**Kick-off: bevel helical gear motor for conveyor drives**

Our conveyor customers want a small right-angle gear motor that lies along the belt frame and that a fitter can swap without touching the wiring. Plan for 20,000 a year.

**Duty**
- At least 40 Nm continuous at the output, either direction, at 21 to 28 rpm loaded or idling.
- Chain pull of 2 kN at mid-length of the shaft end.
- Belts are level, so nothing needs holding at standstill.
- Packing halls: dust, splashes, up to 40 °C. IP54 with the plug connected. A 12 mm finger must not reach the fan.

**It must fit**
- Sprockets for a shaft end 20 k6 x 40, 6 mm key, M6 end thread.
- Brackets with four M6 bolts, 60 mm apart along the motor and 86 mm apart along the output shaft, centred under or over it, 50 mm from its axis. The bracket ends 80 mm from that axis on the motor side; the motor may hang past it.
- The customers' size 10B heavy-duty plugs, ten poles and earth, rim 73 x 43 mm, latched by hand.
- 400 V three-phase, 50 Hz; some halls have 230 V. The cabinets already hold thermistor relays.
- A 10 mm hollow-shaft encoder at the motor's rear, on some orders.

**Limits**
- 420 mm along the motor, 180 mm along the output shaft, 260 mm high.
- 11 kg, so that one person can hold it up to the bracket.
- Works cost: 150 euros.

We are a normal drive maker: press shop, light-metal foundry, winding, turning, milling, hobbing, grinding, hardening and paint. We have no bevel-gear machine. Suppliers cover plastics, rubber, forgings, sintered parts, iron and steel castings, extrusions, sheet work, gaskets and standard parts.

The designer's answer:

**1. What 40 Nm at walking pace asks of the motor**

At 23.6 rpm, 40 Nm is 99 W. A 120 W motor leaves about 18 % for mesh and seal losses. With four poles it runs near 1380 rpm and needs a ratio of about 58. Two poles would need about 119, and a third gear stage.

The motor gives 120 W / 144.5 rad/s = 0.83 Nm. Without losses that is 48.5 Nm at the output; I expect about 45. The shafts are sized for 49 Nm together with the 2 kN chain pull.

**2. Where to turn the corner**

The bracket lies 50 mm from the output axis, on either side, so the gear case has 100 mm of height.

- *Bevel stage first:* the last helical wheel would carry 45 Nm instead of 7.1. Scaled by the cube root of torque, a 57 mm wheel grows to about 105 mm. It doesn't fit.
- *Helical first, ordinary 3:1 bevel last:* the helical stage must give 19.5:1. A 9-tooth pinion of module 0.6 then needs a 128 mm wheel. A third stage would avoid that, but adds a shaft, two bearings and a gear pair to a 150 euro product.
- *Helical first, high-ratio bevel last:* 9 to 77 teeth, then 6 to 41, gives 58.46 in two stages. I take this.

**3. A bevel stage without a bevel-gear machine**

The small gear is a cylindrical helical pinion, module 1.5 at 45 degrees, which our hobbers can cut. The ring gear's tooth gaps are shaped to the path that this pinion sweeps, and are ball milled.

The pinion axis is offset by 10.5 mm. Without offset, its pitch radius would be 34.25 / 6.83 = 5.0 mm; now it is 6.4 mm. The price is sliding along the teeth, so both gears are case-hardened 16MnCr5, smoothed in a vibrator, and run in synthetic oil.

**4. Holding an overhung six-tooth pinion**

The layshaft carries 0.83 x 8.56 = 7.1 Nm. That is 1.1 kN round the pinion and about 1.7 kN normal to the tooth. Thrust reverses with direction, so two 30202 taper bearings sit with their load lines spreading outward. One M6 end screw clamps the wheel, both cones, a spacer and a shim; the shim sets the preload.

**5. An output shaft for chain pull**

At the inner end of the output keyway, 2 kN x 16 mm gives about 50 MPa in bending and 49 Nm gives 34 MPa in shear, together about 77 MPa. At the shoulder, bending reaches 51 MPa and alternates as the shaft turns; a notch factor of 2.5 makes it 127 MPa, against some 250 MPa that C45 endures. This takes a corner radius of about 0.4 mm, which isn't in the model yet. The bearings stand 67 mm apart, and the near one sees 2 x 108 / 67 = 3.2 kN from the chain, plus at most the tooth force. At 4.9 kN in all, a 6206 rated at 19.5 kN has a calculated life of about 44,000 hours. Shims moved from one side to the other set the ring gear's backlash.

**6. A gear case wider inside than its openings**

The room round the ring gear is 103 x 84 mm, behind a 79 mm opening. Pressure die casting can't form that in one piece, and a split case would cut through the bearing bores. So the case is A356, cast in a gravity die round a sand core. The 78 mm ring gear enters through the opening, which a die-cast cover closes.

Aluminium is also the answer to the mass limit: one kilogram of it would be 2.7 kg in iron, which alone would use up the 1.7 kg margin.

**7. A motor that comes off by four nuts**

The motor has its own bearings and oil seal, and meets the gear case on an 80 mm spigot with four M6 studs. Sharing the gear case's bearings would save parts, but a burnt-out motor would then mean taking the gear case apart, not just draining it.

- Stator: 90 mm outside, 55 mm bore, 55 mm long, 24 slots, air gap 0.3 mm.
- Winding: 976 turns a phase of 0.3 mm wire. At 0.4 A that is 5.7 A/mm².
- Cage: cast in A380, which the foundry already melts. It resists more than pure aluminium, so the bars are 39 mm² and the end rings 97 mm². I estimate 9.5 % slip, or 1357 rpm.
- The front 6203 is fixed and takes 252 N x tan 35° = 176 N of pinion thrust. The rear 6202 floats against a wave washer.

**8. Air in, fingers and water out**

A fan blows along the frame's fins under a steel cowl with 8 mm square holes. The encoder stub stands 23 mm out of the cowl and would turn in the open, so motors without an encoder carry a moulded guard over it. Two M4 studs pressed into the cowl hold this guard or, in its place, the encoder's torque arm. They point outward, because the fan runs 5 mm behind the sheet and a long screw would reach it. The guard and the lands for its studs take 11 % of the air inlet, so the test at 40 °C is run with the guard on. A common 58 mm encoder stands close before 45 % of the grille, so the test is run again with one fitted. Lid and connector gaskets are 2 mm thick; bare metal pads stop them at 1.5 mm and earth the parts.

Links on a six-stud board select 400 V star or 230 V delta. Three thermistors in the coil ends lead out through the plug. A lever with two hooks pulls the plug onto a foam gasket, and a push-on cap covers the pins until then.

**9. Making**

- Pressure die cast A380, then machined: frame with terminal box, both shields, gear cover, connector housing.
- Turned, with seats ground: all shafts. Hobbed: helical pinion, wheel and bevel pinion. Forged, then milled: ring gear.
- Stamped and interlocked 0.5 mm sheets: stator and rotor.
- Drawn: cowl, oil flinger. Blanked: lid, terminal links.
- Injection moulded: fan, lever and stub guard in PA6-GF30, cap in LDPE.
- Cut on steel-rule dies: gaskets.
- Aramid paper, cut and hot formed: slot insulation.
- Bought: bearings, seals, circlips, keys, screws, plugs, terminal board, pin insert, thermistors.

**10. Assembly**

1. Fit the inner cone, spacer, shim and cup to the layshaft; slide it into the warm gear case from the motor side. Fit circlips and outer cup.
2. With the shaft 9.5 mm back, lay in the outer cone and the wheel, draw the shaft home, and fit key, washer and screw.
3. Fit the output shaft with its ring gear from the cover side, then bearing, cover, shims, circlips and seal.
4. Insulate and wind the stator, varnish it and shrink it into the frame.
5. Fit the rotor to the flanged shield; add frame, rear shield, fan, cowl and stub guard, then front seal, flinger and pinion.
6. Bolt the motor on, wire the box, and fit connector, lever and cap.
7. Fill with 0.4 litre of oil and run.

**11. Check against the brief**

- *40 Nm continuous:* to be tested; about 45 Nm expected. Flank pressure is estimated at 1350 MPa against a limit of 1470. An estimate with 8 % in hand doesn't show that the teeth last: flanks and roots have to be calculated before release, and if they fall short, both gears need wider faces. No stronger motor may drive them.
- *21 to 28 rpm:* met by calculation; 23.2 at the estimated slip, just under 25.7 idling.
- *Either direction, no holding:* met; two phases are swapped, and there is no brake.
- *2 kN chain pull:* shaft and bearings suffice by the figures above, once the shoulder has its corner radius; the cast feet are to be load tested.
- *Encoder:* met, if it is ordered with a torque arm that reaches an M4 stud 36.5 mm above or below the axis. The 10 mm stub takes it, and the stub guard is left off.
- *Shaft end, bracket, plug:* met; 20 k6 x 40 with 6 mm key and M6, holes 60 x 86 mm at 50 mm from the axis, rim 73 x 43 mm. The motor hangs 29 mm below the lower mounting face, which the short bracket allows. The terminal box must stay uppermost, for the breather.
- *400 or 230 V, thermistor relay:* met. A swap leaves the wiring alone if the links were set for the hall's voltage beforehand.
- *Plug latched by hand:* to be tested; about 30 N expected.
- *IP54, 40 °C:* to be tested, the heat also with an encoder fitted. The cap alone doesn't give IP54.
- *Finger guard:* the grille meets it with 8 mm holes. The air outlet is 11 mm high on the cowl's flats; its corners are to be tried with a probe. Without an encoder, the stub turns under its own guard.
- *420 x 180 x 260 mm:* met; 373 x 156 x 232 with the stub guard on and the lever at its highest. An encoder may stand 74 mm out of the cowl.
- *11 kg:* met; 9.3 kg.
- *150 euros:* not costed. Two gear stages, hobbed pinions and die castings serve it; the milled ring gear and the shimming work against it. Quotes and machine times must settle it before tools are ordered.
- *20,000 a year:* dies and stamping suit it; the machine hours for milling 41 gaps in every ring gear are still to be worked out.

design.py (build123d, millimetres) builds the pieces and their assembly, and ends with product, the parts list, where each made piece names the folder of its shop programs. Part 1 of 2:

FILE: design.py
"""Bevel helical gear motor: 0.12 kW, 1380 rpm in, 23.6 rpm out."""
from math import acos, atan, atan2, cos, degrees, hypot, pi, radians, sin, sqrt, tan

from build123d import *


# Stations run along x from the motor flange's joint; heights are above the motor's axis.
AXIS_HEIGHT = 61
DRAFT, STOCK = 1.5, 0.6  # on castings
K6, K7, N7, SPIGOT_PLAY = 0.01, 0.01, 0.025, 0.06  # bearing seats over size, their bores in the gear case under size, play of the spigots
LEAD = 0.4  # 30 degree lead-in of bearing and seal bores

# Gears: normal module, teeth, helix (+ is right-handed), profile shift, pressure angle
PINION, WHEEL, BEVEL = (0.6, 9, 35, 0.4, 20), (0.6, 77, -35, -0.4, 20), (1.5, 6, -45, 0.4, 25)
RING_TEETH, RING_IN, RING_OUT, HYPOID_OFFSET = 41, 29.5, 39, 10.5
RING_TIP, ROOT_CENTRE, ROOT_R = 5.6, 8.1, 0.8  # from the bevel pinion's axis
BACKLASH, RING_BACKLASH, CROWN = 0.04, 0.08, 0.01  # off each gear, and off both ends of the ring gear's flanks
PINION_X, PINION_WIDTH, BEVEL_X, BEVEL_WIDTH = 16, 8, 72, 13
WHEEL_X, WHEEL_WIDTH, WHEEL_HUB, WHEEL_HUB_D, WHEEL_BORE = 16.5, 7, 3.5, 25, 14
CENTRES = PINION[0] * (PINION[1] + WHEEL[1]) / 2 / cos(radians(PINION[2]))

# Gearbox
OUT_X, OUT_Z = 110, 18  # output axis
MID_Z = OUT_Z + HYPOID_OFFSET  # bevel pinion's axis
MID_Y = -sqrt(CENTRES**2 - MID_Z**2)
FLANGE_D, SPIGOT_D, STUD_R = 120, 80, 50
FLANGE_GASKET, FLANGE_GAP = 0.5, 0.45  # hard fibre with sealing compound, free and squeezed
FACE_Y, FOOT, END, POCKET_Y, FLOOR_Y = 52, 50, 47, 29, 26  # side faces, feet, end face, near and far pocket floors, from the output's middle
FOOT_HOLES = [(u, v) for u in (-30, 30) for v in (-43, 43)]
LUG_R, OUT_BORE, MID_BORE, COVER_BORE, COVER_SEAT = 40, 62, 35, 79, 81
COVER_HOLES = [(u, v) for u in (-33, 33) for v in (-33, 33)]
JACK_HOLES = [(36, 24), (-36, -24)]  # M4, to push the cover off
OUT_BEARING_Y, OUT_SHIM_Y, OUT_CLIP_Y = 25.5, 41.5, 42.5  # shims moved from side to side set the ring gear's backlash
CUP_X, MID_BOSS = (35.25, 41.75), (25.5, 51.5)  # backs of the taper bearings' cups and ends of their boss
CUP_GROOVES = (CUP_X[0] - 0.1, CUP_X[1] - 1.5)  # the preload holds each cup's circlip against the land between them
COLLAR_X, MID_OPENING, MID_SHIM = CUP_X[1] + 11.75, 35.8, 0.5  # the shaft and its bearings go in through the flange's bored opening
PORT_Y, PORTS = 49, [(45, -18.5), (56, 26), (45, 50)]  # x and z of drain, level plug and breather
SPOTS = [(-32, 56), (32, 56)]  # spare oil ports, left blind
SHOULDER_Y, END_LENGTH, RING_KEY_Y = 54.5, 40, 9.5
OUT_KEY_Y = SHOULDER_Y + END_LENGTH / 2

# Motor
BOX_X, FRAME_FRONT, FRAME_REAR = -89, 49, -59  # the frame's joints, from the box's middle
FRAME_D, FRAME_SPIGOT, FIN_PITCH, FIN_TIP = 98, 97, 8.3, 59
FRONT_SCREW_R, REAR_SCREW_R = 60, 56
PLATE_BOSSES, MIDDLE_BOSS = (-43.5, 34.5), -4.5
STATOR_X, STACK, STATOR_D, STATOR_BORE, AIR_GAP = -89.5, 55, 90, 55, 0.3
SLOTS, SLOT_IN, SLOT_CENTRE, TOOTH, LINER, CUFF, COIL_END = 24, 28.5, 35.5, 3.6, 0.25, 2, 16
SLOT_R = SLOT_CENTRE * sin(pi / SLOTS) - TOOTH / 2
BARS, BAR_R, ROTOR_TOOTH, END_RING = 18, (15.5, 24.4), 3.7, 6.8  # bars of 39 and rings of 97 mm2 give 9.5 % slip, within IEC 60034's 8 +-2.4
ROTOR_BORE, SKEW = 20, 360 / SLOTS
STATOR_PIN_X, STATOR_GROOVE = -81, (1.6, 3.2)  # the stator's groove slides over the pin as it is shrunk in
FRONT_BEARING_X, REAR_BEARING_X, SEAL_X, NOSE_X, FAN_X, FAN_HUB = -32, -152, -13.5, 5.5, -165, 14
COWL_X, COWL_LENGTH, COWL_R, COWL_FLAT, COWL_T = -142, 47, 66, 61, 1
COWL_SCREW_X, COWL_SCREW_ANGLES = -152, (33, 237)
GRILLE_PITCH, GRILLE_HOLE, GRILLE_R, GRILLE_EYE = 10, 8, 43, 17
ARM_R, GUARD_LENGTH, GUARD_LUG = 36.5, 27, 4  # the encoder stub ends 23 behind the cowl
ARM_STUDS = [(0, -ARM_R), (0, ARM_R)]  # M4, for the stub's guard or an encoder's torque arm

# Terminal box and connector
BOX_TOP, LID_T, LID_SIZE, LID_WINDOW = 95, 3, (97, 99), (50, 54)
GROMMET = [size - 6 for size in LID_WINDOW]  # the connector gasket's window keeps the wires off the lid's edge
GASKET, GASKET_GAP = 2, 1.5  # 40 Shore A, free and squeezed
LID_PAD, HOOD_PAD = 7.6, 7  # bare pads round the screws stop the squeeze and earth the lid
MOUTH_FOAM = 3  # closed cells; the latched plug squeezes it to 2
LID_HOLES = [(u, v) for u in (-42, 42) for v in (-43, 43)]
STUD_PITCH, STUD_COLLAR, LAYER, LOCK_T = 18, 12, 0.8, 0.9  # a lug, link or washer is one layer
LINK, LINK_HOLE = (STUD_PITCH + 9, 9, LAYER), 4.4  # three links: along one row for 400 V star, across the rows for 230 V delta
BOARD_X, BOARD_Z, EARTH = 8, 58, (34.5, 23)
BOARD_HOLES = [(-STUD_PITCH / 2, 0), (STUD_PITCH / 2, 0)]
BOARD_STUDS = [(u * STUD_PITCH, v * STUD_PITCH) for v in (-0.5, 0.5) for u in (-1, 0, 1)]
HOOD_X, HOOD_Z, HOOD_SIZE = -83, BOX_TOP + 2 * GASKET_GAP + LID_T, (60, 76, 52)
HOOD_HOLES = [(u, v) for u in (-13, 13) for v in (-36.5, 36.5)]
MOUTH_X, MOUTH_Z, MOUTH, PIVOT_X = -34, 28, (73, 43), -24  # from the middle of the connector housing's base; the rim of a size 10B hood
INSERT_HOLES = [(u, v) for u in (-28.5, 28.5) for v in (-13.5, 13.5)]  # heavy-duty connector, size 10B

UP, DOWN = (Align.CENTER, Align.CENTER, Align.MIN), (Align.CENTER, Align.CENTER, Align.MAX)


def polar(radius, angle):
    return radius * cos(radians(angle)), radius * sin(radians(angle))


def four(radius, start=45):
    return [polar(radius, start + 90 * k) for k in range(4)]


def mirrored(half):
    return [*half, *[(-u, v) for u, v in half[::-1] if u]]


def turned(points):
    """A section of (radius, z) points, revolved about z."""
    with BuildPart() as body:
        with BuildSketch(Plane.XZ):
            Polygon(*points, align=None)
        revolve(axis=Axis.Z)
    return body.part


def lead_in(radius, z, way):
    """The two points of a bore's mouth at z; the bore runs up (1) or down (-1)."""
    return [(radius + LEAD, z), (radius, z + way * LEAD / tan(radians(30)))]


def under(plane):
    """The same plane, facing the other way."""
    return Plane(plane.origin, plane.x_dir, -plane.z_dir)


def rod(plane, d, start, end, draft=0):
    """A round along a plane's normal; with draft it narrows toward its end."""
    return plane * turned([(0, start), (d / 2, start), (d / 2 - abs(end - start) * tan(radians(draft)), end), (0, end)])


def drilled(plane, places, d, depth, core=0):
    """Drilled holes under a plane; with a core size they are tapped, and the drill runs 3 further."""
    r, floor = (core / 2, depth + 3) if core else (d / 2, depth)
    hole = turned([(0, 0), (d / 2, 0), (d / 2, -depth), *([(r, -depth), (r, -floor)] if core else []), (0, -floor - 0.6 * r)])
    return [plane * Pos(place) * hole for place in places]


def drafted(sketch, height, draft=DRAFT):
    """A sketch, extruded with draft from each of its planes."""
    with BuildPart() as body:
        extrude(sketch.sketch_local, amount=height, taper=draft)
    return [plane * body.part for plane in sketch.workplanes]


def crowned(x0, x1, z0, z1, half, corner=0, draft=DRAFT):
    """A block drafted both ways from a parting at y = 0, with rounded upright corners."""
    with BuildPart() as block:
        parting = Plane.XZ.shift_origin(((x0 + x1) / 2, 0, (z0 + z1) / 2))
        with BuildSketch(parting, under(parting), mode=Mode.PRIVATE) as outline:
            Rectangle(x1 - x0, z1 - z0)
        add(drafted(outline, half, draft))
        if corner:
            fillet([e for e in block.edges().filter_by(Axis.Z) if abs(e.center().Y) > 1], corner)
    return block.part


def keyway(d, z, width, length, depth):
    """DIN 6885 keyway on the +x side of a shaft."""
    with BuildPart() as slot:
        with BuildSketch(Plane.YZ.offset(d / 2 - depth)), Locations((0, z)):
            SlotOverall(length, width, rotation=90)
        extrude(amount=depth + 1)
    return slot.part


# ---------------------------------------------------------------- gears and shafts

def radii(gear):
    """Root, pitch and tip radius."""
    module, teeth, helix, shift, _ = gear
    pitch = module * teeth / 2 / cos(radians(helix))
    return pitch + module * (shift - 1.25), pitch, pitch + module * (shift + 1)


def half_tooth(gear, radius):
    """Half the angle that an involute tooth spans at a radius."""
    module, teeth, helix, shift, pressure = gear
    pitch, angle = radii(gear)[1], atan(tan(radians(pressure)) / cos(radians(helix)))
    here = acos(min(1, pitch * cos(angle) / radius))
    return degrees((pi / 2 + 2 * shift * tan(radians(pressure))) / teeth - BACKLASH / 2 / pitch + tan(angle) - angle - tan(here) + here)


def twist(gear):
    """Degrees that the teeth turn in a millimetre."""
    return degrees(tan(radians(gear[2])) / radii(gear)[1])


def toothed(gear, start, width):
    root, _, tip = radii(gear)
    steps = [root + (tip - root) * k / 6 for k in range(7)]
    flanks = [[polar(r, 360 * k / gear[1] + side * half_tooth(gear, r)) for r in steps[::-side]] for k in range(gear[1]) for side in (-1, 1)]
    edges = [e for a, b in zip(flanks, flanks[1:] + flanks[:1]) for e in (Edge.make_spline([Vector(p) for p in a]), Edge.make_line(a[-1], b[0]))]
    return Pos(0, 0, start) * Solid.extrude_linear_with_rotation(Face(Wire(edges)), (0, 0, 0), (0, 0, width), twist(gear) * width)


def gap_edge(radius, depth, side):
    """Angle of a ring gear's flank: the furthest that a pinion tooth sweeps at this radius and depth as the two roll together."""
    reach = sqrt(max(radii(BEVEL)[2] ** 2 - depth**2, 0))
    ease, angles = RING_BACKLASH / 2 + CROWN * ((2 * radius - RING_IN - RING_OUT) / (RING_OUT - RING_IN)) ** 2, []
    for across in (reach * k / 40 for k in range(-40, 41)):
        x = sqrt(radius**2 - (HYPOID_OFFSET + across) ** 2)
        roll = degrees(atan2(across, depth)) - twist(BEVEL) * (OUT_X - x - BEVEL_X) + side * half_tooth(BEVEL, hypot(across, depth))
        angles.append(degrees(side * ease / radius - atan2(HYPOID_OFFSET + across, x)) + roll * BEVEL[1] / RING_TEETH)
    return max(angles) if side > 0 else min(angles)


def gap_point(radius, depth, side):
    """A point of a tooth gap's wall: the flank, then the full round root."""
    middle = (gap_edge(radius, ROOT_CENTRE, 1) + gap_edge(radius, ROOT_CENTRE, -1)) / 2
    root = degrees(sqrt(max(ROOT_R**2 - (depth - ROOT_CENTRE) ** 2, 0)) / radius / cos(radians(19.5 + 1.5 * (radius - RING_IN))))
    flank = side * (gap_edge(radius, depth, side) - middle) if depth < radii(BEVEL)[2] else 0
    return Vector(*polar(radius, middle + side * max(root, flank)), -MID_Y - depth)


def gap_section(depth):
    a, b = ([gap_point(RING_IN - 0.5 + (RING_OUT - RING_IN + 1) * k / 10, depth, side) for k in range(11)] for side in (-1, 1))
    return Wire([Edge.make_spline(a), Edge.make_line(a[-1], b[-1]), Edge.make_spline(b[::-1]), Edge.make_line(b[0], a[0])])


def ring_gap():
    flanks = [gap_section(RING_TIP + share * (ROOT_CENTRE - RING_TIP)) for share in (-0.02, 0.2, 0.45, 0.65)]
    root = [gap_section(ROOT_CENTRE + ROOT_R * sin(radians(angle))) for angle in range(-20, 80, 18)]
    return Solid.make_loft([*flanks, root[0]]) + Solid.make_loft(root)


RING_FACE = round(-MID_Y - RING_TIP, 2)
RING_HUB, RING_BORE = (-20.5, 1.5), 30 - K6
RING_BACK = [(21, RING_HUB[0]), (22, RING_HUB[0] + 1), (22, -7), (24, -5), (RING_OUT - 0.5, -5), (RING_OUT, -4.5)]
RING_SLOT, WHEEL_SLOT, SMALL_SLOT = (18.3, 8), (9.3, 5), (7.8, 4)  # DIN 6885 hub keyways: floor from the axis, width


def make_ring_gear():
    (back, front), bore = RING_HUB, RING_BORE / 2
    with BuildPart() as gear:
        add(turned([(bore, back + 0.8), (bore + 0.8, back), *RING_BACK, (RING_OUT, RING_FACE), (RING_IN, RING_FACE), (RING_IN, front),
                    (bore + 0.8, front), (bore, front - 0.8)]))
        gap = ring_gap()
        with PolarLocations(0, RING_TEETH):
            add(gap, mode=Mode.SUBTRACT)
        Box(*RING_SLOT, 50, align=(Align.MIN, Align.CENTER, Align.CENTER), mode=Mode.SUBTRACT)
    return gear.part


# Shaft outlines as (radius, z), without their grooves
MID_END, WHEEL_SEAT = WHEEL_X - WHEEL_HUB + 0.5, WHEEL_BORE / 2 - 0.01  # the wheel slides on, and a screw clamps it with both cones
PINION_SHAFT = [(6.5, MID_END), (WHEEL_SEAT, MID_END + 0.5), (WHEEL_SEAT, 24), (7.5 + K6 / 2, 25), (7.5 + K6 / 2, COLLAR_X), (9, COLLAR_X),
                (9, COLLAR_X + 1.5), (5.05, 65), (5.05, BEVEL_X)]  # a 32 hob runs out in the cone
PINION_SHANK = [(3.5, NOSE_X - 17), (3.99, NOSE_X - 16.5), (3.99, NOSE_X - 11), (4.6, NOSE_X - 11), (5 + K6, NOSE_X - 10.2), (5 + K6, NOSE_X),
                (5.8, NOSE_X), (5.8, NOSE_X + 1), (2.75, PINION_X - 2.5), (2.75, PINION_X)]  # knurled tip, ground seat, and a collar that ends the press
OUTPUT_SHAFT = [(14.2, -OUT_CLIP_Y), (15 + K6 / 2, -OUT_SHIM_Y), (15 + K6 / 2, RING_HUB[1]), (18.5, RING_HUB[1]), (18.5, OUT_BEARING_Y),
                (15 + K6 / 2, OUT_BEARING_Y), (15 + K6 / 2, SHOULDER_Y - 1.5), (14.4, SHOULDER_Y), (10 + K6 / 2, SHOULDER_Y),
                (10 + K6 / 2, SHOULDER_Y + END_LENGTH - 1), (9, SHOULDER_Y + END_LENGTH)]
MOTOR_SHAFT = [(4.5, -212), (5, -211.5), (5, -191.5), (5.5, -191.5), (6, -191), (6, FAN_X), (7, FAN_X), (7.5 + K6 / 2, FAN_X + 1.5),
               (7.5 + K6 / 2, REAR_BEARING_X + 11), (9.6, REAR_BEARING_X + 11), (ROTOR_BORE / 2 + 0.02, REAR_BEARING_X + 13),
               (ROTOR_BORE / 2 + 0.02, STATOR_X + STACK / 2), (10.8, STATOR_X + STACK / 2), (10.8, FRONT_BEARING_X),  # the rotor is shrunk on up to a collar
               (8.5 + K6 / 2, FRONT_BEARING_X), (8.5 + K6 / 2, SEAL_X - 3.5), (8, SEAL_X - 2), (8, NOSE_X - 2), (7.2, NOSE_X)]  # the bearing clears the seal's track
# Keyways: shaft diameter, middle, width, length, depth
OUT_KEYWAY, RING_KEYWAY = (20, OUT_KEY_Y, 5.98, 32, 3.5), (30, -RING_KEY_Y, 8, 20, 4)  # 6 P9 grips the output key
WHEEL_KEYWAY, FAN_KEYWAY = (WHEEL_BORE, MID_END + 2, 5, 16, 3), (12, FAN_X - FAN_HUB / 2, 4, 10, 2.5)
CIRCLIP_GROOVE = {12: (11.5, 1.1), 17: (16.2, 1.1), 35: (37, 1.6), 40: (42.5, 1.85), 62: (65, 2.15)}  # DIN 471 and 472: diameter, width


def groove(d, z, plane=Plane.XY):
    """A circlip's groove, from z upward, on a shaft or in a bore of size d."""
    floor, width = CIRCLIP_GROOVE[d]
    mouth = d / 2 + (1 if floor < d else -1)
    return plane * turned([(floor / 2, z), (mouth, z), (mouth, z + width), (floor / 2, z + width)])


def shaft(outline):
    return turned([(0, outline[0][1]), *outline, (0, outline[-1][1])])


def make_pinion_shaft():
    with BuildPart() as part:
        add(shaft(PINION_SHAFT))
        add(toothed(BEVEL, BEVEL_X, BEVEL_WIDTH))  # the hypoid pinion is hobbed parallel and the ring gear generated from it
        add([keyway(*WHEEL_KEYWAY), *drilled(under(Plane.XY.offset(MID_END)), [(0, 0)], 6, 15, 5)], mode=Mode.SUBTRACT)
    return part.part


def make_helical_wheel():
    with BuildPart() as wheel:
        add([toothed(WHEEL, 0, WHEEL_WIDTH), rod(Plane.XY, WHEEL_HUB_D, -WHEEL_HUB, 0)])
        add(shaft([*lead_in(WHEEL_BORE / 2, -WHEEL_HUB, 1), *lead_in(WHEEL_BORE / 2, WHEEL_WIDTH, -1)[::-1]]), mode=Mode.SUBTRACT)
        Box(*WHEEL_SLOT, 20, align=(Align.MIN, Align.CENTER, Align.CENTER), mode=Mode.SUBTRACT)
    return wheel.part


def make_motor_pinion():
    with BuildPart() as pinion:
        add([shaft(PINION_SHANK), toothed(PINION, PINION_X, PINION_WIDTH)])
    return pinion.part


def make_output_shaft():
    with BuildPart() as part:
        add(shaft(OUTPUT_SHAFT))
        add([keyway(*OUT_KEYWAY), keyway(*RING_KEYWAY)], mode=Mode.SUBTRACT)
        end = Plane.XY.offset(SHOULDER_Y + END_LENGTH)
        add([*drilled(end, [(0, 0)], 6, 16, 5), rod(end, 9.6, 0, -3.2, 30)], mode=Mode.SUBTRACT)  # centre DIN 332 D, M6
    return part.part


SPACER, CONE_SPACER = (30.2, 38, OUT_BEARING_Y + RING_HUB[0]), (15.1, 20, CUP_X[1] - CUP_X[0] + 1.5 - MID_SHIM)  # bore, outside, length


def make_spacer():
    return make_ring(*SPACER)


def make_cone_spacer():  # with its shim it sets the taper bearings' preload
    return make_ring(*CONE_SPACER)


def make_motor_shaft():
    with BuildPart() as part:
        add(shaft(MOTOR_SHAFT))  # the rear stub takes a 10 mm hollow-shaft encoder
        add([groove(17, FRONT_BEARING_X + 12), groove(12, FAN_X - FAN_HUB - 1.1), keyway(*FAN_KEYWAY)], mode=Mode.SUBTRACT)
        nose = Plane.XY.offset(NOSE_X)  # seats of the pinion's shank and knurl
        add([*drilled(nose, [(0, 0)], 9.8, 12), *drilled(nose, [(0, 0)], 7.9, 18), rod(nose, 10, -11.4, 0)], mode=Mode.SUBTRACT)
    return part.part


FLINGER, FLINGER_COLLAR = (15.93, 32, 1.5), 3


def make_flinger():
    bore, _, thickness = FLINGER
    with BuildPart() as flinger:
        add([make_ring(*FLINGER), make_ring(bore, bore + thickness, thickness + FLINGER_COLLAR)])
    return flinger.part


# ---------------------------------------------------------------- gear case

NEAR = Plane((OUT_X, 0, OUT_Z), (1, 0, 0), (0, -1, 0))  # on the output axis, toward the shaft end
FAR = Plane((OUT_X, 0, OUT_Z), (1, 0, 0), (0, 1, 0))
MID = Plane((0, MID_Y, MID_Z), (0, 1, 0), (1, 0, 0))  # on the bevel pinion's axis
FEET = [Plane((OUT_X, 0, OUT_Z + FOOT), (1, 0, 0), (0, 0, 1)), Plane((OUT_X, 0, OUT_Z - FOOT), (1, 0, 0), (0, 0, -1)),
        Plane((OUT_X + END, 0, OUT_Z), (0, 0, 1), (1, 0, 0))]


def housing_outside():
    """The gear housing as cast, without its room."""
    pad, face = FOOT + 2.4, FACE_Y + 1
    with BuildPart() as case:
        with BuildSketch(NEAR, FAR, mode=Mode.PRIVATE) as head:
            top = [(-52, 45.5), (-41, pad), (-20, pad), (-12, 48.4), (12, 48.4), (20, pad), (END + 2.4, pad)]
            Polygon(*[(x, -z) for x, z in top], *top[::-1], align=None)
            fillet(head.vertices().group_by(Axis.X)[-1], 10)
        add(drafted(head, face))
        with BuildSketch(Plane.XY.offset(OUT_Z)):  # ramps from the side faces down to the body
            Polygon((58, -41), (69, -face), (170, -face), (170, face), (69, face), (58, 41), align=None)
        extrude(amount=60, both=True, mode=Mode.INTERSECT)
        for side, floor in ((NEAR, POCKET_Y), (FAR, FLOOR_Y + 1)):
            with BuildSketch(under(side.offset(face)), mode=Mode.PRIVATE) as pocket, Locations((-10, 0)):
                RectangleRounded(103.4, 86.4, 4)
            add(drafted(pocket, face - floor), mode=Mode.SUBTRACT)
        add(rod(NEAR, 75.4, POCKET_Y, face, DRAFT))
        for size in ((92, 17), (15, 91)):  # lugs for an output flange
            with BuildSketch(NEAR.offset(POCKET_Y), mode=Mode.PRIVATE) as lugs:
                RectangleRounded(*size, 2)
            add(drafted(lugs, face - FLOOR_Y))
        with BuildPart():
            with BuildSketch(Plane.YZ) as body:
                Polygon(*mirrored([(0, -30), (42, -28.9), (42, -15), (44.5, -11), (44.5, -1), (47.5, 3), (47.5, 35), (44.5, 65.5), (0, 66.7)]), align=None)
                fillet([v for v in body.vertices() if abs(v.X) > 1], 2.5)
            extrude(amount=75)
            add(crowned(1, 69.5, -40, 80, 50), mode=Mode.INTERSECT)
        add(rod(Plane.YZ, FLANGE_D, -3, 20) & crowned(-2.6, 19.5, -70, 70, 61))
        for x, z in PORTS:
            add(rod(Plane((x, 0, z), z_dir=(0, 1, 0)), 18, 39, PORT_Y + 1, 3))
    return case.part


def housing_room():  # formed by a sand core
    with BuildPart() as room:
        with BuildSketch(Plane.YZ.offset(14.5)) as wheel_room:
            Polygon(*mirrored([(37.5, -25), (37.5, -14), (44, 6), (44, 35), (40.5, 61.5)]), align=None)
            fillet(wheel_room.vertices(), 4)
        extrude(amount=49.5)
        fillet(room.edges().group_by(Axis.X)[-1], 1.5)
        with BuildPart() as ring_room:
            with BuildSketch(FAR.offset(4 - POCKET_Y)), Locations((-9, 0)):
                RectangleRounded(103, 84, 8)
            extrude(amount=POCKET_Y + 10)
            fillet(ring_room.edges().group_by(Axis.Y)[0], 3)
        add([rod(FAR * Pos(1.1 * u, 1.1 * v), 18, 9.5, 15) for u, v in COVER_HOLES], mode=Mode.SUBTRACT)
        add(rod(MID, 45, *MID_BOSS), mode=Mode.SUBTRACT)  # bearing boss and its ribs
        with Locations((sum(MID_BOSS) / 2, MID_Y, MID_Z)):
            Box(20, 130, 6, mode=Mode.SUBTRACT)
            Box(20, 6, 40, align=UP, mode=Mode.SUBTRACT)
            Box(8, 8, 25, align=DOWN)  # lets the oil in between the cups
        add([rod(Plane.YZ, SPIGOT_D - 2, -20, 11), rod(MID, MID_BORE - 2, -20, 60)])
        add(rod(Plane.YZ, SPIGOT_D - 4, 0, 15).split(Plane.XY.offset(-24)))
        add([rod(NEAR, OUT_BORE - 2, 0, 70), rod(FAR, COVER_BORE - 2, 0, 42)])
    return room.part


def make_gear_housing():
    with BuildPart() as case:
        add(housing_outside())
        add(housing_room(), mode=Mode.SUBTRACT)
        for face in [*FEET, NEAR.offset(FACE_Y), FAR.offset(FACE_Y)]:
            with Locations(face):
                Box(125, 125, 5, align=UP, mode=Mode.SUBTRACT)
        split(bisect_by=Plane.YZ)
        with BuildSketch(FAR.offset(FLOOR_Y)):
            RectangleRounded(COVER_SEAT, COVER_SEAT, 7.5)
        extrude(amount=2, mode=Mode.SUBTRACT)
        cuts = [rod(Plane.YZ, SPIGOT_D, 0, 4), rod(MID, MID_BORE - N7, *MID_BOSS), rod(NEAR, OUT_BORE - K7, 0, FACE_Y), rod(FAR, COVER_BORE, 13, FLOOR_Y),
                rod(FAR, COVER_BORE + 1.6, FLOOR_Y, FLOOR_Y - 2, 30), rod(NEAR, OUT_BORE + 1, FACE_Y, FACE_Y - 2, 30),
                rod(MID, MID_OPENING, 0, 16), rod(MID, MID_BORE + 0.6, MID_BOSS[0], MID_BOSS[0] + 2, 30),
                groove(OUT_BORE, OUT_CLIP_Y, NEAR), *[groove(MID_BORE, x, MID) for x in CUP_GROOVES]]
        cuts += drilled(Plane.ZY, four(STUD_R, 0), 6, 9, 5) + drilled(NEAR.offset(FACE_Y), four(LUG_R, 0), 6, 12, 5)
        cuts += drilled(FAR.offset(FLOOR_Y), COVER_HOLES, 5, 9.5, 4.2) + [hole for face in FEET for hole in drilled(face, FOOT_HOLES, 6.6, 8)]
        cuts += [rod(Plane.YZ.shift_origin((0, *spot)), 10, 0, 2.6) for spot in SPOTS]
        for x, z in PORTS:  # oil ports M10 x 1
            port = Plane((x, PORT_Y, z), z_dir=(0, 1, 0))
            cuts += [rod(port, 20, 0, 2), rod(port, 10, -16, 0)]
        for cut in cuts:
            add(cut, mode=Mode.SUBTRACT)
    return case.part


COVER_T, COVER_SPIGOT, COVER_TOP = 4, 9, FACE_Y - FLOOR_Y - 0.5
O_GROOVE = (37.95, -6.3, -3.5)  # floor radius and flanks


def cast_gear_cover():
    with BuildPart() as cover:
        with BuildSketch(Plane.XY.offset(-STOCK)):
            RectangleRounded(COVER_SEAT - 0.6, COVER_SEAT - 0.6, 8)
        extrude(amount=COVER_T + STOCK, taper=3)
        add([rod(Plane.XY, 72, 0, COVER_TOP, DRAFT), rod(Plane.XY, COVER_BORE + 1.2, -STOCK, -COVER_SPIGOT - STOCK, DRAFT)])
        add([rod(Plane.XY, OUT_BORE - 1.6, 8, end, -DRAFT) for end in (-11, 27)], mode=Mode.SUBTRACT)
        add([rod(Plane.XY, 69, -1, -11, -3), rod(Plane.XY, OUT_BORE + 1.5, COVER_TOP, COVER_TOP - 3, 30)], mode=Mode.SUBTRACT)
        fillet([cover.edges().filter_by_position(Axis.Z, z - 0.1, z + 0.1).sort_by(SortBy.LENGTH)[-1] for z in (-1, COVER_T)], 1.5)
    return cover.part


def make_gear_cover():
    r, bore, (floor, low, high) = (COVER_BORE - SPIGOT_PLAY) / 2, (OUT_BORE - K7) / 2, O_GROOVE
    with BuildPart() as cover:
        add(cast_gear_cover())
        add(turned([(0, -12), (60, -12), (60, 0), (r, 0), (r, high), (floor, high), (floor, low), (r, low), (r, 1 - COVER_SPIGOT),
                    (r - 0.6, -COVER_SPIGOT), (bore + LEAD, -COVER_SPIGOT), *lead_in(bore, -1, 1), (bore, 30), (0, 30)]), mode=Mode.SUBTRACT)
        add([groove(OUT_BORE, OUT_CLIP_Y - FLOOR_Y), *drilled(Plane.XY.offset(COVER_T), COVER_HOLES, 5.5, 5)], mode=Mode.SUBTRACT)
        add(drilled(Plane.XY.offset(COVER_T), JACK_HOLES, 4, 5), mode=Mode.SUBTRACT)
    return cover.part


# ---------------------------------------------------------------- motor

def band_outline():
    """The cushion shape where frame and flanged shield are screwed together."""
    with BuildSketch() as band:
        with BuildLine():
            for a in range(0, 360, 90):
                ThreePointArc(polar(65.5, a - 40), polar(57, a), polar(65.5, a + 40))
                ThreePointArc(polar(65.5, a + 40), polar(66.5, a + 45), polar(65.5, a + 50))
        make_face()
    return band.sketch


SHIELD_BACK, NUT_SEAT, SEAT_D, SEAT_R, SEAT_WIDTH = BOX_X + FRAME_FRONT, -7.5, 63, 73.5, 3
FRONT_BORE = [(FRAME_SPIGOT / 2, SHIELD_BACK), (FRAME_SPIGOT / 2, SHIELD_BACK + 3.5), *lead_in(20, SHIELD_BACK + 3.5, 1), (20, FRONT_BEARING_X + 12),
              (13, FRONT_BEARING_X + 12)]
SEAL_BORE = [*lead_in(15, -6, -1), (15, SEAL_X), (13, SEAL_X)]


def cast_flanged_shield():
    back, front = SHIELD_BACK - STOCK, STOCK - FLANGE_GAP
    with BuildPart() as shield:
        with BuildSketch(Plane.XY.offset(back)):
            add(band_outline())
        extrude(amount=12)
        add(rod(Plane.XY, FLANGE_D, NUT_SEAT - 1.5, front))
        with BuildSketch(Plane.XZ):  # the waist, drafted for two slides
            Polygon(*mirrored([(0, -28.7), (70, -30), (70, NUT_SEAT - 0.1), (0, NUT_SEAT - 1.4)]), align=None)
        extrude(amount=70, both=True, mode=Mode.SUBTRACT)
        with BuildSketch(Plane.XY.offset(-31)) as neck:
            Polygon(*mirrored([(0, -40.7), (40, -40), (40, 40), (0, 40.7)]), align=None)
            fillet([v for v in neck.vertices() if abs(v.X) > 1], 7)
        extrude(amount=24)
        with BuildSketch(*[Plane.XZ.rotated((0, 0, a)) for a in range(10, 360, 90)]):  # the flange is cored out between the studs
            Polygon((43.5, front), (44, front - 3), (54.5, front - 3), (55, front), align=None)
        revolve(axis=Axis.Z, revolution_arc=70, mode=Mode.SUBTRACT)
        add(rod(Plane.XY, SPIGOT_D + 2 * STOCK, 0, 3 + front, 3))
        with BuildSketch(Plane.XY.offset(back)):  # room for the coil ends
            RectangleRounded(73, 73, 13)
        extrude(amount=-10 - back, taper=2, mode=Mode.SUBTRACT)
        add(rod(Plane.XY, FRAME_SPIGOT - 1, back, back + 8, 3), mode=Mode.SUBTRACT)
        for d, radius, angles in ((3.9, FRONT_SCREW_R, [45]), (7, 55, [26, 37, 53, 64]), (4.5, 53, [-16, -8, 0, 8, 16])):  # cored holes
            add([rod(Plane((x, y, back)), d, 0, 8, 3.5) for start in angles for x, y in four(radius, start)], mode=Mode.SUBTRACT)
        add(rod(Plane.XY, 51, -9, SHIELD_BACK + 3.6, 2))  # bearing hub
        for d, start, end, draft in [(39.4, back, FRONT_BEARING_X + 12 - STOCK, DRAFT), (27, -17, -21, -3), (27, -17, -12, -3),
                                     (28.8, SEAL_X + STOCK, -5, -3), (75, 4, -6, 5)]:
            add(rod(Plane.XY, d, start, end, draft), mode=Mode.SUBTRACT)
        add(turned([(18, -6), (18.8, -16), (21.4, -16), (22.2, -6)]), mode=Mode.SUBTRACT)
    return shield.part


def make_flanged_shield():
    r, face = (SPIGOT_D - SPIGOT_PLAY) / 2, -FLANGE_GAP
    with BuildPart() as shield:
        add(cast_flanged_shield())
        add([shaft([(70, SHIELD_BACK - 2), (70, SHIELD_BACK), *FRONT_BORE]), shaft(SEAL_BORE)], mode=Mode.SUBTRACT)
        add(turned([(30, 2.5), (r - 0.5, 2.5), (r, 2), (r, face), (62, face), (62, 5), (30, 5)]), mode=Mode.SUBTRACT)
        add(groove(40, FRONT_BEARING_X - 1.85), mode=Mode.SUBTRACT)
        add([rod(Plane((x, y, NUT_SEAT)), SEAT_D, -SEAT_WIDTH, 0) for x, y in four(SEAT_R, 0)], mode=Mode.SUBTRACT)  # seats of the nuts
        add(drilled(Plane.XY, four(STUD_R, 0), 6.6, 11) + drilled(Plane.XY.offset(-28), four(FRONT_SCREW_R), 5, 13), mode=Mode.SUBTRACT)
    return shield.part


def cast_frame():
    rear, front = FRAME_REAR - STOCK, FRAME_FRONT + STOCK
    with BuildPart() as frame:
        with BuildSketch(Plane.YZ.offset(rear)):
            for turn, count in ((0, 4), (180, 4), (270, 3)):
                for k in range(-count, count + 1):
                    tip, v = 51 if abs(k) == 4 else FIN_TIP, k * FIN_PITCH
                    root = 0.9 + (tip - 30) * tan(radians(2))
                    Polygon((30, v - root), (tip, v - 0.9), (tip, v + 0.9), (30, v + root), align=None, rotation=turn)
        extrude(amount=FRAME_FRONT - 5 - rear)
        with BuildPart():
            with BuildSketch(Plane.YZ.offset(front)):
                add(band_outline())
            extrude(amount=-9)
            add(Plane.YZ * shaft([(45, FRAME_FRONT - 7.6), (70, FRAME_FRONT - 6.3), (70, front)]), mode=Mode.INTERSECT)
        add([crowned(FRAME_FRONT - 7.9, FRAME_FRONT, z - 4.6, z + 4.6, 46.6, draft=0.55) for _, z in four(FRONT_SCREW_R)[1:3]])  # lands for the screw heads
        for low in (33.2, -45.2):  # lugs for the rear shield
            add(crowned(rear - 5, rear + 9, low, low + 12, 45, draft=1) & rod(Plane.YZ, 125, rear, 0))
        add([rod(Plane.YZ.shift_origin((0, *p)), 3.9, rear, rear + 7, 3) for p in four(REAR_SCREW_R)], mode=Mode.SUBTRACT)
        add(crowned(-47.6, 47.6, 30, 50, 27, 3, 1))
        add(crowned(-48.4, 48.4, 47, 82, 48, 5, 1))
        add(crowned(-51, 51, 79.2, BOX_TOP + 2, 52, 5, 1))
        split(bisect_by=Plane.XY.offset(BOX_TOP + STOCK), keep=Keep.BOTTOM)
        posts = [rod(Plane((1.03 * x, 1.03 * y, 0)), 13, 51, BOX_TOP + 1, 0.8) for x, y in LID_HOLES]
        for size, depth in (((89, 90), 44), ((91, 92.5), 13)):
            with BuildSketch(under(Plane.XY.offset(BOX_TOP + STOCK)), mode=Mode.PRIVATE) as room:
                Rectangle(*size)
            add(drafted(room, depth)[0] - posts, mode=Mode.SUBTRACT)
        add([rod(Plane((x, y, BOX_TOP)), LID_PAD + 0.4, 0, GASKET_GAP + STOCK, 3) for x, y in LID_HOLES])
        add([rod(Plane((x, y, BOX_TOP)), 3.9, 2.5, -10.5, 2) for x, y in LID_HOLES], mode=Mode.SUBTRACT)
        with BuildSketch(under(Plane.XY.offset(53)), mode=Mode.PRIVATE) as well:
            RectangleRounded(85, 47, 3)
        add(drafted(well, 15, 3), mode=Mode.SUBTRACT)
        add(rod(Plane.YZ, FRAME_D, rear - 3, front + 3))
        for x, y in [EARTH, *[(BOARD_X + u, v) for u, v in BOARD_HOLES]]:
            add(rod(Plane((x, y, 0)), 9.6, 40, BOARD_Z + 2, 2))
        with BuildSketch(under(Plane.XY.offset(53)), mode=Mode.PRIVATE) as way, Locations((-35, 0)):  # way for the leads
            RectangleRounded(14, 36, 4)
        add(drafted(way, 16, 3), mode=Mode.SUBTRACT)
        add([rod(Plane.YZ, STATOR_D - 2.2, -5, end, -0.8) for end in (rear - 4, front + 4)], mode=Mode.SUBTRACT)
        for side in (1, -1):
            for x in PLATE_BOSSES:
                add(rod(Plane((x, 0, 0), z_dir=(0, side, 0)), 9.4, 48, FIN_TIP + 1, 2))
            with BuildSketch(Plane((MIDDLE_BOSS, side * 48, 0), (1, 0, 0), (0, side, 0)), mode=Mode.PRIVATE) as boss:
                RectangleRounded(10.4, 10.8, 1.5)
            add(drafted(boss, FIN_TIP - 47, 2))
            add(rod(Plane((MIDDLE_BOSS, 0, 0), z_dir=(0, side, 0)), 3.9, FIN_TIP + 1, FIN_TIP - 9, 2.5), mode=Mode.SUBTRACT)
            for x, d in ((-18.5, 18), (19.5, 21)):  # knock-outs for M16 and M20 glands
                entry, r = Plane((x, side * 48, 65), (1, 0, 0), (0, side, 0)), d / 2
                add(entry * turned([(0, 0), (0, -1), (r - 2.4, -1), (r - 1.8, -2.6), (r - 0.3, -2.6), (r, -0.8), (r + 3.8, -0.8), (r + 4.2, 0)]), mode=Mode.SUBTRACT)
                with BuildSketch(under(entry), mode=Mode.PRIVATE) as slot:
                    Rectangle(2, 0.5 * d)
                add(drafted(slot, 2.2, 8), mode=Mode.SUBTRACT)
    return frame.part


def make_frame():
    r = (FRAME_SPIGOT - SPIGOT_PLAY) / 2
    with BuildPart() as frame:
        add(cast_frame())
        for x, way in ((FRAME_FRONT, 1), (FRAME_REAR, -1)):
            spigot = [(68.5, 0), (r, 0), (r, 2.5), (r - 0.5, 3), (30, 3), (30, 5), (68.5, 5)]
            add(Plane.YZ * turned([(u, x + way * v) for u, v in spigot]), mode=Mode.SUBTRACT)
        add([rod(Plane.YZ, STATOR_D, STATOR_X - STACK / 2 - BOX_X, 60), rod(Plane.YZ.offset(FRAME_FRONT), STATOR_D + 1, 3, 1, 30)], mode=Mode.SUBTRACT)
        split(bisect_by=Plane.XY.offset(BOX_TOP), keep=Keep.BOTTOM)
        add([rod(Plane((x, y, BOX_TOP)), LID_PAD, 0, GASKET_GAP) for x, y in LID_HOLES])
        holes = drilled(Plane.XY.offset(BOX_TOP + GASKET_GAP), LID_HOLES, 5, 11, 4.2)
        holes += drilled(Plane.XY.offset(BOARD_Z + 2), [EARTH, *[(BOARD_X + u, v) for u, v in BOARD_HOLES]], 4, 8.2, 3.3)
        holes += drilled(Plane.YZ.offset(FRAME_FRONT), four(FRONT_SCREW_R), 5.5, 8) + drilled(Plane.ZY.offset(-FRAME_REAR), four(REAR_SCREW_R), 5, 11)
        holes += drilled(Plane.XY.offset(FRAME_D / 2 + 0.1), [(STATOR_PIN_X - BOX_X, 0)], 3, 5)
        for side in (1, -1):
            pads = Plane((0, side * (FIN_TIP + 1), 0), (1, 0, 0), (0, side, 0))
            holes += drilled(pads, [(x, 0) for x in PLATE_BOSSES], 2.5, 6) + drilled(pads, [(MIDDLE_BOSS, 0)], 5, 7, 4.2)
        add(holes, mode=Mode.SUBTRACT)
    return frame.part


EAR_T, WAVE_HEIGHT = 8, 1.7  # the wave washer is 3.8 high when free
REAR_SEAT = REAR_BEARING_X - WAVE_HEIGHT - BOX_X - FRAME_REAR  # the wave washer's shoulder
REAR_BORE = [(FRAME_SPIGOT / 2, 0), (FRAME_SPIGOT / 2, -3.5), (45, -3.5)]
REAR_SEAL = REAR_SEAT - 7.1
REAR_HUB = [*lead_in(17.5, 8, -1), (17.5, REAR_SEAT), *lead_in(13, REAR_SEAT, -1), (13, REAR_SEAL), (10, REAR_SEAL)]


def cast_rear_shield():
    with BuildPart() as shield:
        for angle, width in [(45 + 90 * k, 12) for k in range(4)] + [(a, 12) for a in COWL_SCREW_ANGLES]:
            with BuildSketch(under(Plane.XY.offset(STOCK)), mode=Mode.PRIVATE) as ear, PolarLocations(58, 1, -angle):
                Rectangle(20, width + 4 * (angle in COWL_SCREW_ANGLES))
            add(drafted(ear, EAR_T + STOCK, 2))
        add(rod(Plane.XY, 2 * (COWL_R - COWL_T), STOCK, -EAR_T, 0.6), mode=Mode.INTERSECT)
        add(shaft([(17, -14), (18, -EAR_T), (52, -EAR_T), (52.5, STOCK)]))
        add(shaft([(46, -4.5), (46.2, -2.9), (47.9, -2.9), (48.1, STOCK)]), mode=Mode.SUBTRACT)
        add(rod(Plane.XY, 44, -5, 8, 2))
        add(shaft([(10.4, -14), (10.5, REAR_SEAL + STOCK), (12.3, REAR_SEAL + STOCK), (12.6, REAR_SEAT + STOCK), (16.8, REAR_SEAT + STOCK),
                   (17.2, 8)]), mode=Mode.SUBTRACT)
    return shield.part


def radial(angle, radius, z):
    """A plane that faces outward from the z axis."""
    return Plane((*polar(radius, angle), z), (0, 0, 1), (*polar(1, angle), 0))


def make_rear_shield():
    with BuildPart() as shield:
        add(cast_rear_shield())
        add(turned([(45, 2), (70, 2), (70, 0), *REAR_BORE]), mode=Mode.SUBTRACT)
        add(shaft(REAR_HUB), mode=Mode.SUBTRACT)
        add(drilled(Plane.XY, four(REAR_SCREW_R), 5.5, 9), mode=Mode.SUBTRACT)
        for angle in COWL_SCREW_ANGLES:
            add(drilled(radial(angle, COWL_R - COWL_T, -EAR_T / 2), [(0, 0)], 4, 8, 3.3), mode=Mode.SUBTRACT)
    return shield.part


def slot_outline(inset, start):
    """A stator slot between parallel teeth, less inset at its sides and floor, from radius start outward."""
    half = lambda r: r * tan(pi / SLOTS) - (TOOTH / 2 + inset) / cos(pi / SLOTS)
    end = SLOT_CENTRE - (SLOT_R - inset) * sin(pi / SLOTS)
    with BuildSketch() as slot:
        with BuildLine():
            Polyline((end, half(end)), (start, half(start)), (start, -half(start)), (end, -half(end)))
            ThreePointArc((end, -half(end)), (SLOT_CENTRE + SLOT_R - inset, 0), (end, half(end)))
        make_face()
    return slot.sketch


def pear(count, tooth, centres):
    """A slot with round ends between parallel teeth."""
    flank = 90 + 180 / count
    with BuildSketch() as slot:
        with BuildLine():
            foot, head = (CenterArc((r, 0), r * sin(pi / count) - tooth / 2, flank, arc) for r, arc in zip(centres, (360 - 2 * flank, -2 * flank)))
            Line(foot @ 0, head @ 0)
            Line(foot @ 1, head @ 1)
        make_face()
    return slot.sketch


def make_stator():
    slot, (depth, width) = slot_outline(0, SLOT_IN), STATOR_GROOVE
    with BuildPart() as stator:
        with BuildSketch():
            Circle(STATOR_D / 2 + 0.045)  # shrink fit
            Circle(STATOR_BORE / 2, mode=Mode.SUBTRACT)
            with PolarLocations(0, SLOTS):
                add(slot, mode=Mode.SUBTRACT)
            with PolarLocations(SLOT_IN, SLOTS):
                Rectangle(4, 2, mode=Mode.SUBTRACT)
            with PolarLocations(STATOR_D / 2, 1, 90 - 180 / SLOTS):  # behind a tooth, where the yoke is deepest
                Rectangle(2 * depth, width, mode=Mode.SUBTRACT)
        extrude(amount=STACK / 2, both=True)
    return stator.part


WEDGE_CENTRE, WEDGE_END = (SLOT_IN - TOOTH / 2 - LINER) / (1 - sin(pi / SLOTS)), 33
COIL_R, COIL_TOP = 40.5, STACK / 2 + CUFF + COIL_END
SEPARATOR_R, SEPARATOR_WIDTH, SEPARATOR_ARC, COIL_GROUPS = 34.5, 15, 116, (-30, 90, 210)
SEPARATORS = [Pos(0, 0, z) * Rot(0, 0, a - SEPARATOR_ARC / 2) for z in (-COIL_TOP, COIL_TOP - SEPARATOR_WIDTH) for a in COIL_GROUPS]
SENSOR_R = 36.8


def make_slot_liner():
    with BuildPart() as liner:
        with BuildSketch():
            add(slot_outline(0, SLOT_IN))
            add(slot_outline(LINER, SLOT_IN), mode=Mode.SUBTRACT)
        extrude(amount=STACK / 2 + CUFF, both=True)
    return liner.part


def make_slot_wedge():  # a U whose legs lap the liner by 2.8
    outside, inside = (pear(SLOTS, TOOTH + 2 * layers * LINER, (WEDGE_CENTRE, SLOT_CENTRE)) for layers in (1, 2))
    with BuildPart() as wedge:
        with BuildSketch():
            add(outside)
            add(inside, mode=Mode.SUBTRACT)
            Rectangle(2 * WEDGE_END, 10, mode=Mode.INTERSECT)
        extrude(amount=STACK / 2 + CUFF, both=True)
    return wedge.part


def make_phase_separator():  # under each outer coil group, where it crosses the other two phases
    with BuildPart() as separator:
        with BuildSketch(Plane.XZ), Locations((SEPARATOR_R, 0)):
            Rectangle(LINER, SEPARATOR_WIDTH, align=(Align.MAX, Align.MIN))
        revolve(axis=Axis.Z, revolution_arc=SEPARATOR_ARC)
    return separator.part


def make_winding():  # all three phases, in two tiers, with laced ends
    slot = pear(SLOTS, TOOTH + 2 * LINER, (WEDGE_CENTRE, SLOT_CENTRE))
    wedge, separator, sensors = make_slot_wedge(), make_phase_separator(), make_thermistors()
    with BuildPart() as winding:
        with BuildSketch(), PolarLocations(0, SLOTS):
            add(slot)
        extrude(amount=STACK / 2 + CUFF + 5, both=True)
        with PolarLocations(0, SLOTS):
            add(wedge, mode=Mode.SUBTRACT)
        with BuildSketch(Plane.XZ), Locations([(COIL_R, way * (COIL_TOP - COIL_END / 2)) for way in (1, -1)]):
            RectangleRounded(COIL_R - SLOT_IN + 0.1, COIL_END, 3, align=(Align.MAX, Align.CENTER))
        revolve(axis=Axis.Z)
        add([Pos(0, 0, -COIL_TOP) * sensors, *[place * separator for place in SEPARATORS]], mode=Mode.SUBTRACT)
    return winding.part


def rotor_bars():
    """Skewed by one stator slot."""
    bar = Solid.extrude_linear_with_rotation(pear(BARS, ROTOR_TOOTH, BAR_R).face(), (0, 0, 0), (0, 0, STACK), SKEW)
    return [Pos(0, 0, -STACK / 2) * Rot(0, 0, 360 * k / BARS) * bar for k in range(BARS)]


def make_rotor(stock=0):
    with BuildPart() as rotor:
        Cylinder(STATOR_BORE / 2 - AIR_GAP + stock, STACK)
        Hole(ROTOR_BORE / 2 - stock / 4)
        add(rotor_bars(), mode=Mode.SUBTRACT)
    return rotor.part


def make_cage():
    with BuildPart() as cage:
        add(turned([(12.5, STACK / 2), (STATOR_BORE / 2 - AIR_GAP, STACK / 2), (26.8, STACK / 2 + END_RING), (13, STACK / 2 + END_RING)]))
        mirror(about=Plane.XY)
        add(rotor_bars())
    return cage.part


def make_fan():
    with BuildPart() as blade:
        with BuildSketch(Plane.YZ):
            Polygon(*mirrored([(0.6, -19), (0.9, -1)]), align=None)
        extrude(amount=55)
    with BuildPart() as fan:
        with PolarLocations(0, 9, 20):
            add(blade.part)
        add(turned([(8, -1), (8, -11), (20, -18), (43, -18), (51, -9), (51.5, -1)]), mode=Mode.INTERSECT)
        add(shaft([(9.3, 0.1 - FAN_HUB), (9.5, -2.2), (52, -2.2), (52.1, 0)]))
        with BuildSketch(under(Plane.XY), mode=Mode.PRIVATE) as way:
            Rectangle(*SMALL_SLOT, align=(Align.MIN, Align.CENTER))
        add([shaft([*lead_in(5.96, 0, -1), (5.96, -FAN_HUB)]), *drafted(way, FAN_HUB, -0.55)], mode=Mode.SUBTRACT)  # 0.08 tight on the shaft
    return fan.part


def cowl_form(inset):
    """The cowl's outside (inset 0) or inside, as a solid."""
    with BuildPart() as form:
        with BuildSketch(Plane.XZ) as section:
            Polygon(*mirrored([(46, -COWL_LENGTH), (COWL_R - 2, -28), (COWL_R - 2, -19), (COWL_R, -15), (COWL_R, 5)]), align=None)
            fillet([v for v in section.vertices() if v.Y < 0], 5)
            if inset:
                offset(amount=-inset)
            split(bisect_by=Plane.YZ)
        revolve(axis=Axis.Z)
        flat = COWL_FLAT - inset
        for plane in (Plane.XZ, Plane.YZ):
            with BuildSketch(plane):
                Polygon(*mirrored([(flat - 1.5, -50), (flat - 1, -19), (flat, -15), (flat, 0)]), align=None)
            extrude(amount=70, both=True, mode=Mode.INTERSECT)
    return form.part


def grille():
    """Square holes within a circle; the highest and lowest are left shut as lands for the studs."""
    steps = [GRILLE_PITCH * (k + 0.5) for k in range(-4, 4)]
    with BuildSketch() as holes:
        with Locations([(u, v) for u in steps for v in steps if GRILLE_PITCH < hypot(u, v) < GRILLE_R + 1 and not (abs(v) > 30 and abs(u) < 10)]):
            RectangleRounded(GRILLE_HOLE, GRILLE_HOLE, 0.6)
        Circle(GRILLE_R, mode=Mode.INTERSECT)
    return holes.sketch


def make_cowl():
    holes = grille()
    with BuildPart() as cowl:
        add(cowl_form(0))
        add(cowl_form(COWL_T), mode=Mode.SUBTRACT)
        with BuildSketch(Plane.XY.offset(-COWL_LENGTH)):
            Circle(GRILLE_EYE / 2)
            add(holes)
        extrude(amount=6, mode=Mode.SUBTRACT)
        add([rod(radial(a, COWL_R, COWL_SCREW_X - COWL_X), 4.5, -3, 1) for a in COWL_SCREW_ANGLES], mode=Mode.SUBTRACT)
        add([rod(Plane((*p, -COWL_LENGTH)), 4, -1, 2) for p in ARM_STUDS], mode=Mode.SUBTRACT)
    return cowl.part


def make_stub_guard():
    """Covers the encoder stub of a motor without an encoder; stands on the cowl's end at z = 0."""
    with BuildPart() as guard:
        with BuildSketch(under(Plane.XY), mode=Mode.PRIVATE) as strap:
            Rectangle(6, 2 * ARM_R)
        add(drafted(strap, GUARD_LUG, 1))
        add([rod(Plane((*p, 0)), 10, 0, -GUARD_LUG, 1) for p in ARM_STUDS])
        add(rod(Plane.XY, 21, 0, -GUARD_LENGTH, 1))
        add(rod(Plane.XY, 16, 0, 2.5 - GUARD_LENGTH, 1), mode=Mode.SUBTRACT)
        add([rod(Plane((*p, 0)), 4.6, 0, -GUARD_LUG - 1, 1) for p in ARM_STUDS], mode=Mode.SUBTRACT)
    return guard.part


# ---------------------------------------------------------------- lid, connector and gaskets

# Flat frames: thickness, outline and window as (length, width, corner radius, middle), holes as (x, y, diameter)
LID = (LID_T, (*LID_SIZE, 6, 0), (*LID_WINDOW, 3, HOOD_X - BOX_X),
       [(*p, 5.5) for p in LID_HOLES] + [(u + HOOD_X - BOX_X, v, 4.5) for u, v in HOOD_HOLES])
LID_GASKET = (GASKET, (*LID_SIZE, 6, 0), (90, 92, 30, 0), [(*p, LID_PAD + 0.2) for p in LID_HOLES])
HOOD_GASKET = (GASKET, (HOOD_SIZE[0] + 2, 86.5, 5, 0), (*GROMMET, 3, 0), [(*p, HOOD_PAD + 0.2) for p in HOOD_HOLES])
MOUTH_GASKET = (MOUTH_FOAM, (*MOUTH, 4, 0), (MOUTH[0] - 8, MOUTH[1] - 7.4, 1, 0), [])


def frame_plate(thickness, outline, window, holes):
    with BuildPart() as plate:
        with BuildSketch():
            RectangleRounded(*outline[:3])
            with Locations((window[3], 0)):
                RectangleRounded(*window[:3], mode=Mode.SUBTRACT)
            for x, y, d in holes:
                with Locations((x, y)):
                    Circle(d / 2, mode=Mode.SUBTRACT)
        extrude(amount=thickness)
    return plate.part


def make_lid():
    return frame_plate(*LID)


def make_lid_gasket():
    return frame_plate(*LID_GASKET)


def make_hood_gasket():
    return frame_plate(*HOOD_GASKET)


def make_mouth_gasket():
    return frame_plate(*MOUTH_GASKET)


def make_flange_gasket():
    with BuildPart() as gasket:
        with BuildSketch():
            Circle(FLANGE_D / 2 - 0.5)
            Circle(SPIGOT_D / 2 + 0.5, mode=Mode.SUBTRACT)
            with Locations(four(STUD_R, 0)):
                Circle(3.3, mode=Mode.SUBTRACT)
        extrude(amount=FLANGE_GASKET)
    return gasket.part


MOUTH_PLANE = Plane((MOUTH_X, 0, MOUTH_Z), (0, -1, 0), (-1, 0, 0))
PIVOTS = [Plane((PIVOT_X, 0, MOUTH_Z), (1, 0, 0), (0, side, 0)) for side in (-1, 1)]
PIVOT_HOLE = 5.03  # retaining compound holds the pins and seals their holes


def hood_room():
    with BuildPart() as room:
        with BuildSketch():
            RectangleRounded(53, 65, 4)
        extrude(amount=HOOD_SIZE[2] - 3.5, taper=1.3)
        fillet(room.edges().group_by(Axis.Z)[-1], 1.5)
    return room.part


def cast_connector_housing():
    length, width, height = HOOD_SIZE
    with BuildPart() as hood:
        with BuildSketch():
            RectangleRounded(length, width, 5)
        extrude(amount=height, taper=1)
        fillet(hood.edges().group_by(Axis.Z)[-1], 3.5)
        with BuildPart(mode=Mode.PRIVATE) as boss:
            Cone(5.5, 5, 19, align=UP)
            fillet(boss.edges().sort_by(Axis.Z)[-1], 3.5)
        with Locations(HOOD_HOLES):
            add([boss.part, rod(Plane.XY, HOOD_PAD, 0, -GASKET_GAP, 3)])
        with BuildSketch(MOUTH_PLANE):
            RectangleRounded(*MOUTH, 4)
        extrude(amount=-10)
        with BuildSketch(under(MOUTH_PLANE), mode=Mode.PRIVATE) as window:  # 35 clear for a size 10B insert, notched for its earth terminal
            RectangleRounded(51.8, 35.7, 0.8)
            RectangleRounded(62, 18, 1.5)
        add(drafted(window, 10.5, 2.5), mode=Mode.SUBTRACT)
        add(hood_room(), mode=Mode.SUBTRACT)
    return hood.part


def make_connector_housing():
    with BuildPart() as hood:
        add(cast_connector_housing())
        add(drilled(under(Plane.XY).offset(GASKET_GAP), HOOD_HOLES, 4, 10, 3.3) + drilled(MOUTH_PLANE, INSERT_HOLES, 3, 10, 2.5), mode=Mode.SUBTRACT)
        add([rod(pivot, PIVOT_HOLE, 24, 40) for pivot in PIVOTS], mode=Mode.SUBTRACT)
    return hood.part


# The hooks take a plug's studs (6 across, 16.5 before the pivot), pass centre by 0.5 and seat at LATCH_SHUT
CHEEK_IN, CHEEK_OUT, LATCH_OPEN, LATCH_SHUT, LATCH_END = 38.1, 42.5, -8, 46, 62
CHEEK = [(4.4, -9.7, 7), (13.5, 15, 12), (13, 25, 6), (8.5, 31.2, 3), (0, 30, 8), (-16, 22.5, 8), (-25, 15, 2), (-19, 5.5, 1.5), (-13, 15.2, 3), (-4.5, 13.7, 3),
         (-9.6, -4.6, 7)]  # x, z and corner radius, about the pivot

GRIP = [(2.5, 29), (6.5, 25.2), (17.5, 37), (17.5, 38.2), (15.5, 39.5), (13.6, 38.4), (13.6, 37.2), (7.5, 31), (2.5, 30.2)]


def lever_gap():
    """The room between the lever's cheeks, drafted downward."""
    with BuildPart() as gap:
        with BuildSketch(Plane.YZ):
            Polygon(*mirrored([(CHEEK_IN + 0.7, -40), (CHEEK_IN - 0.5, 70)]), align=None)
        extrude(amount=60, both=True)
    return gap.part


def make_lever():
    with BuildPart() as lever:
        with BuildSketch(Plane.XZ.offset(CHEEK_IN - 1), mode=Mode.PRIVATE) as cheek:
            Polygon(*[(x, z) for x, z, _ in CHEEK], align=None)
            for x, z, r in CHEEK:
                fillet(cheek.vertices().sort_by_distance((x, z, 0))[0], r)
        add(drafted(cheek, CHEEK_OUT - CHEEK_IN + 1, 2))
        add(rod(Plane.XZ, 5.2, 30, 45), mode=Mode.SUBTRACT)
        mirror(about=Plane.XZ)
        add(lever_gap(), mode=Mode.SUBTRACT)
        with BuildPart():
            with BuildSketch(Plane.XZ):
                Polygon(*GRIP, align=None)
            extrude(amount=CHEEK_OUT, both=True)
            add(lever_gap(), mode=Mode.INTERSECT)
    return lever.part


CAP_WALL, CAP_SKIRT, CAP_NOSE, CAP_PLAY = 1.2, 6.8, 11.6, 0.6
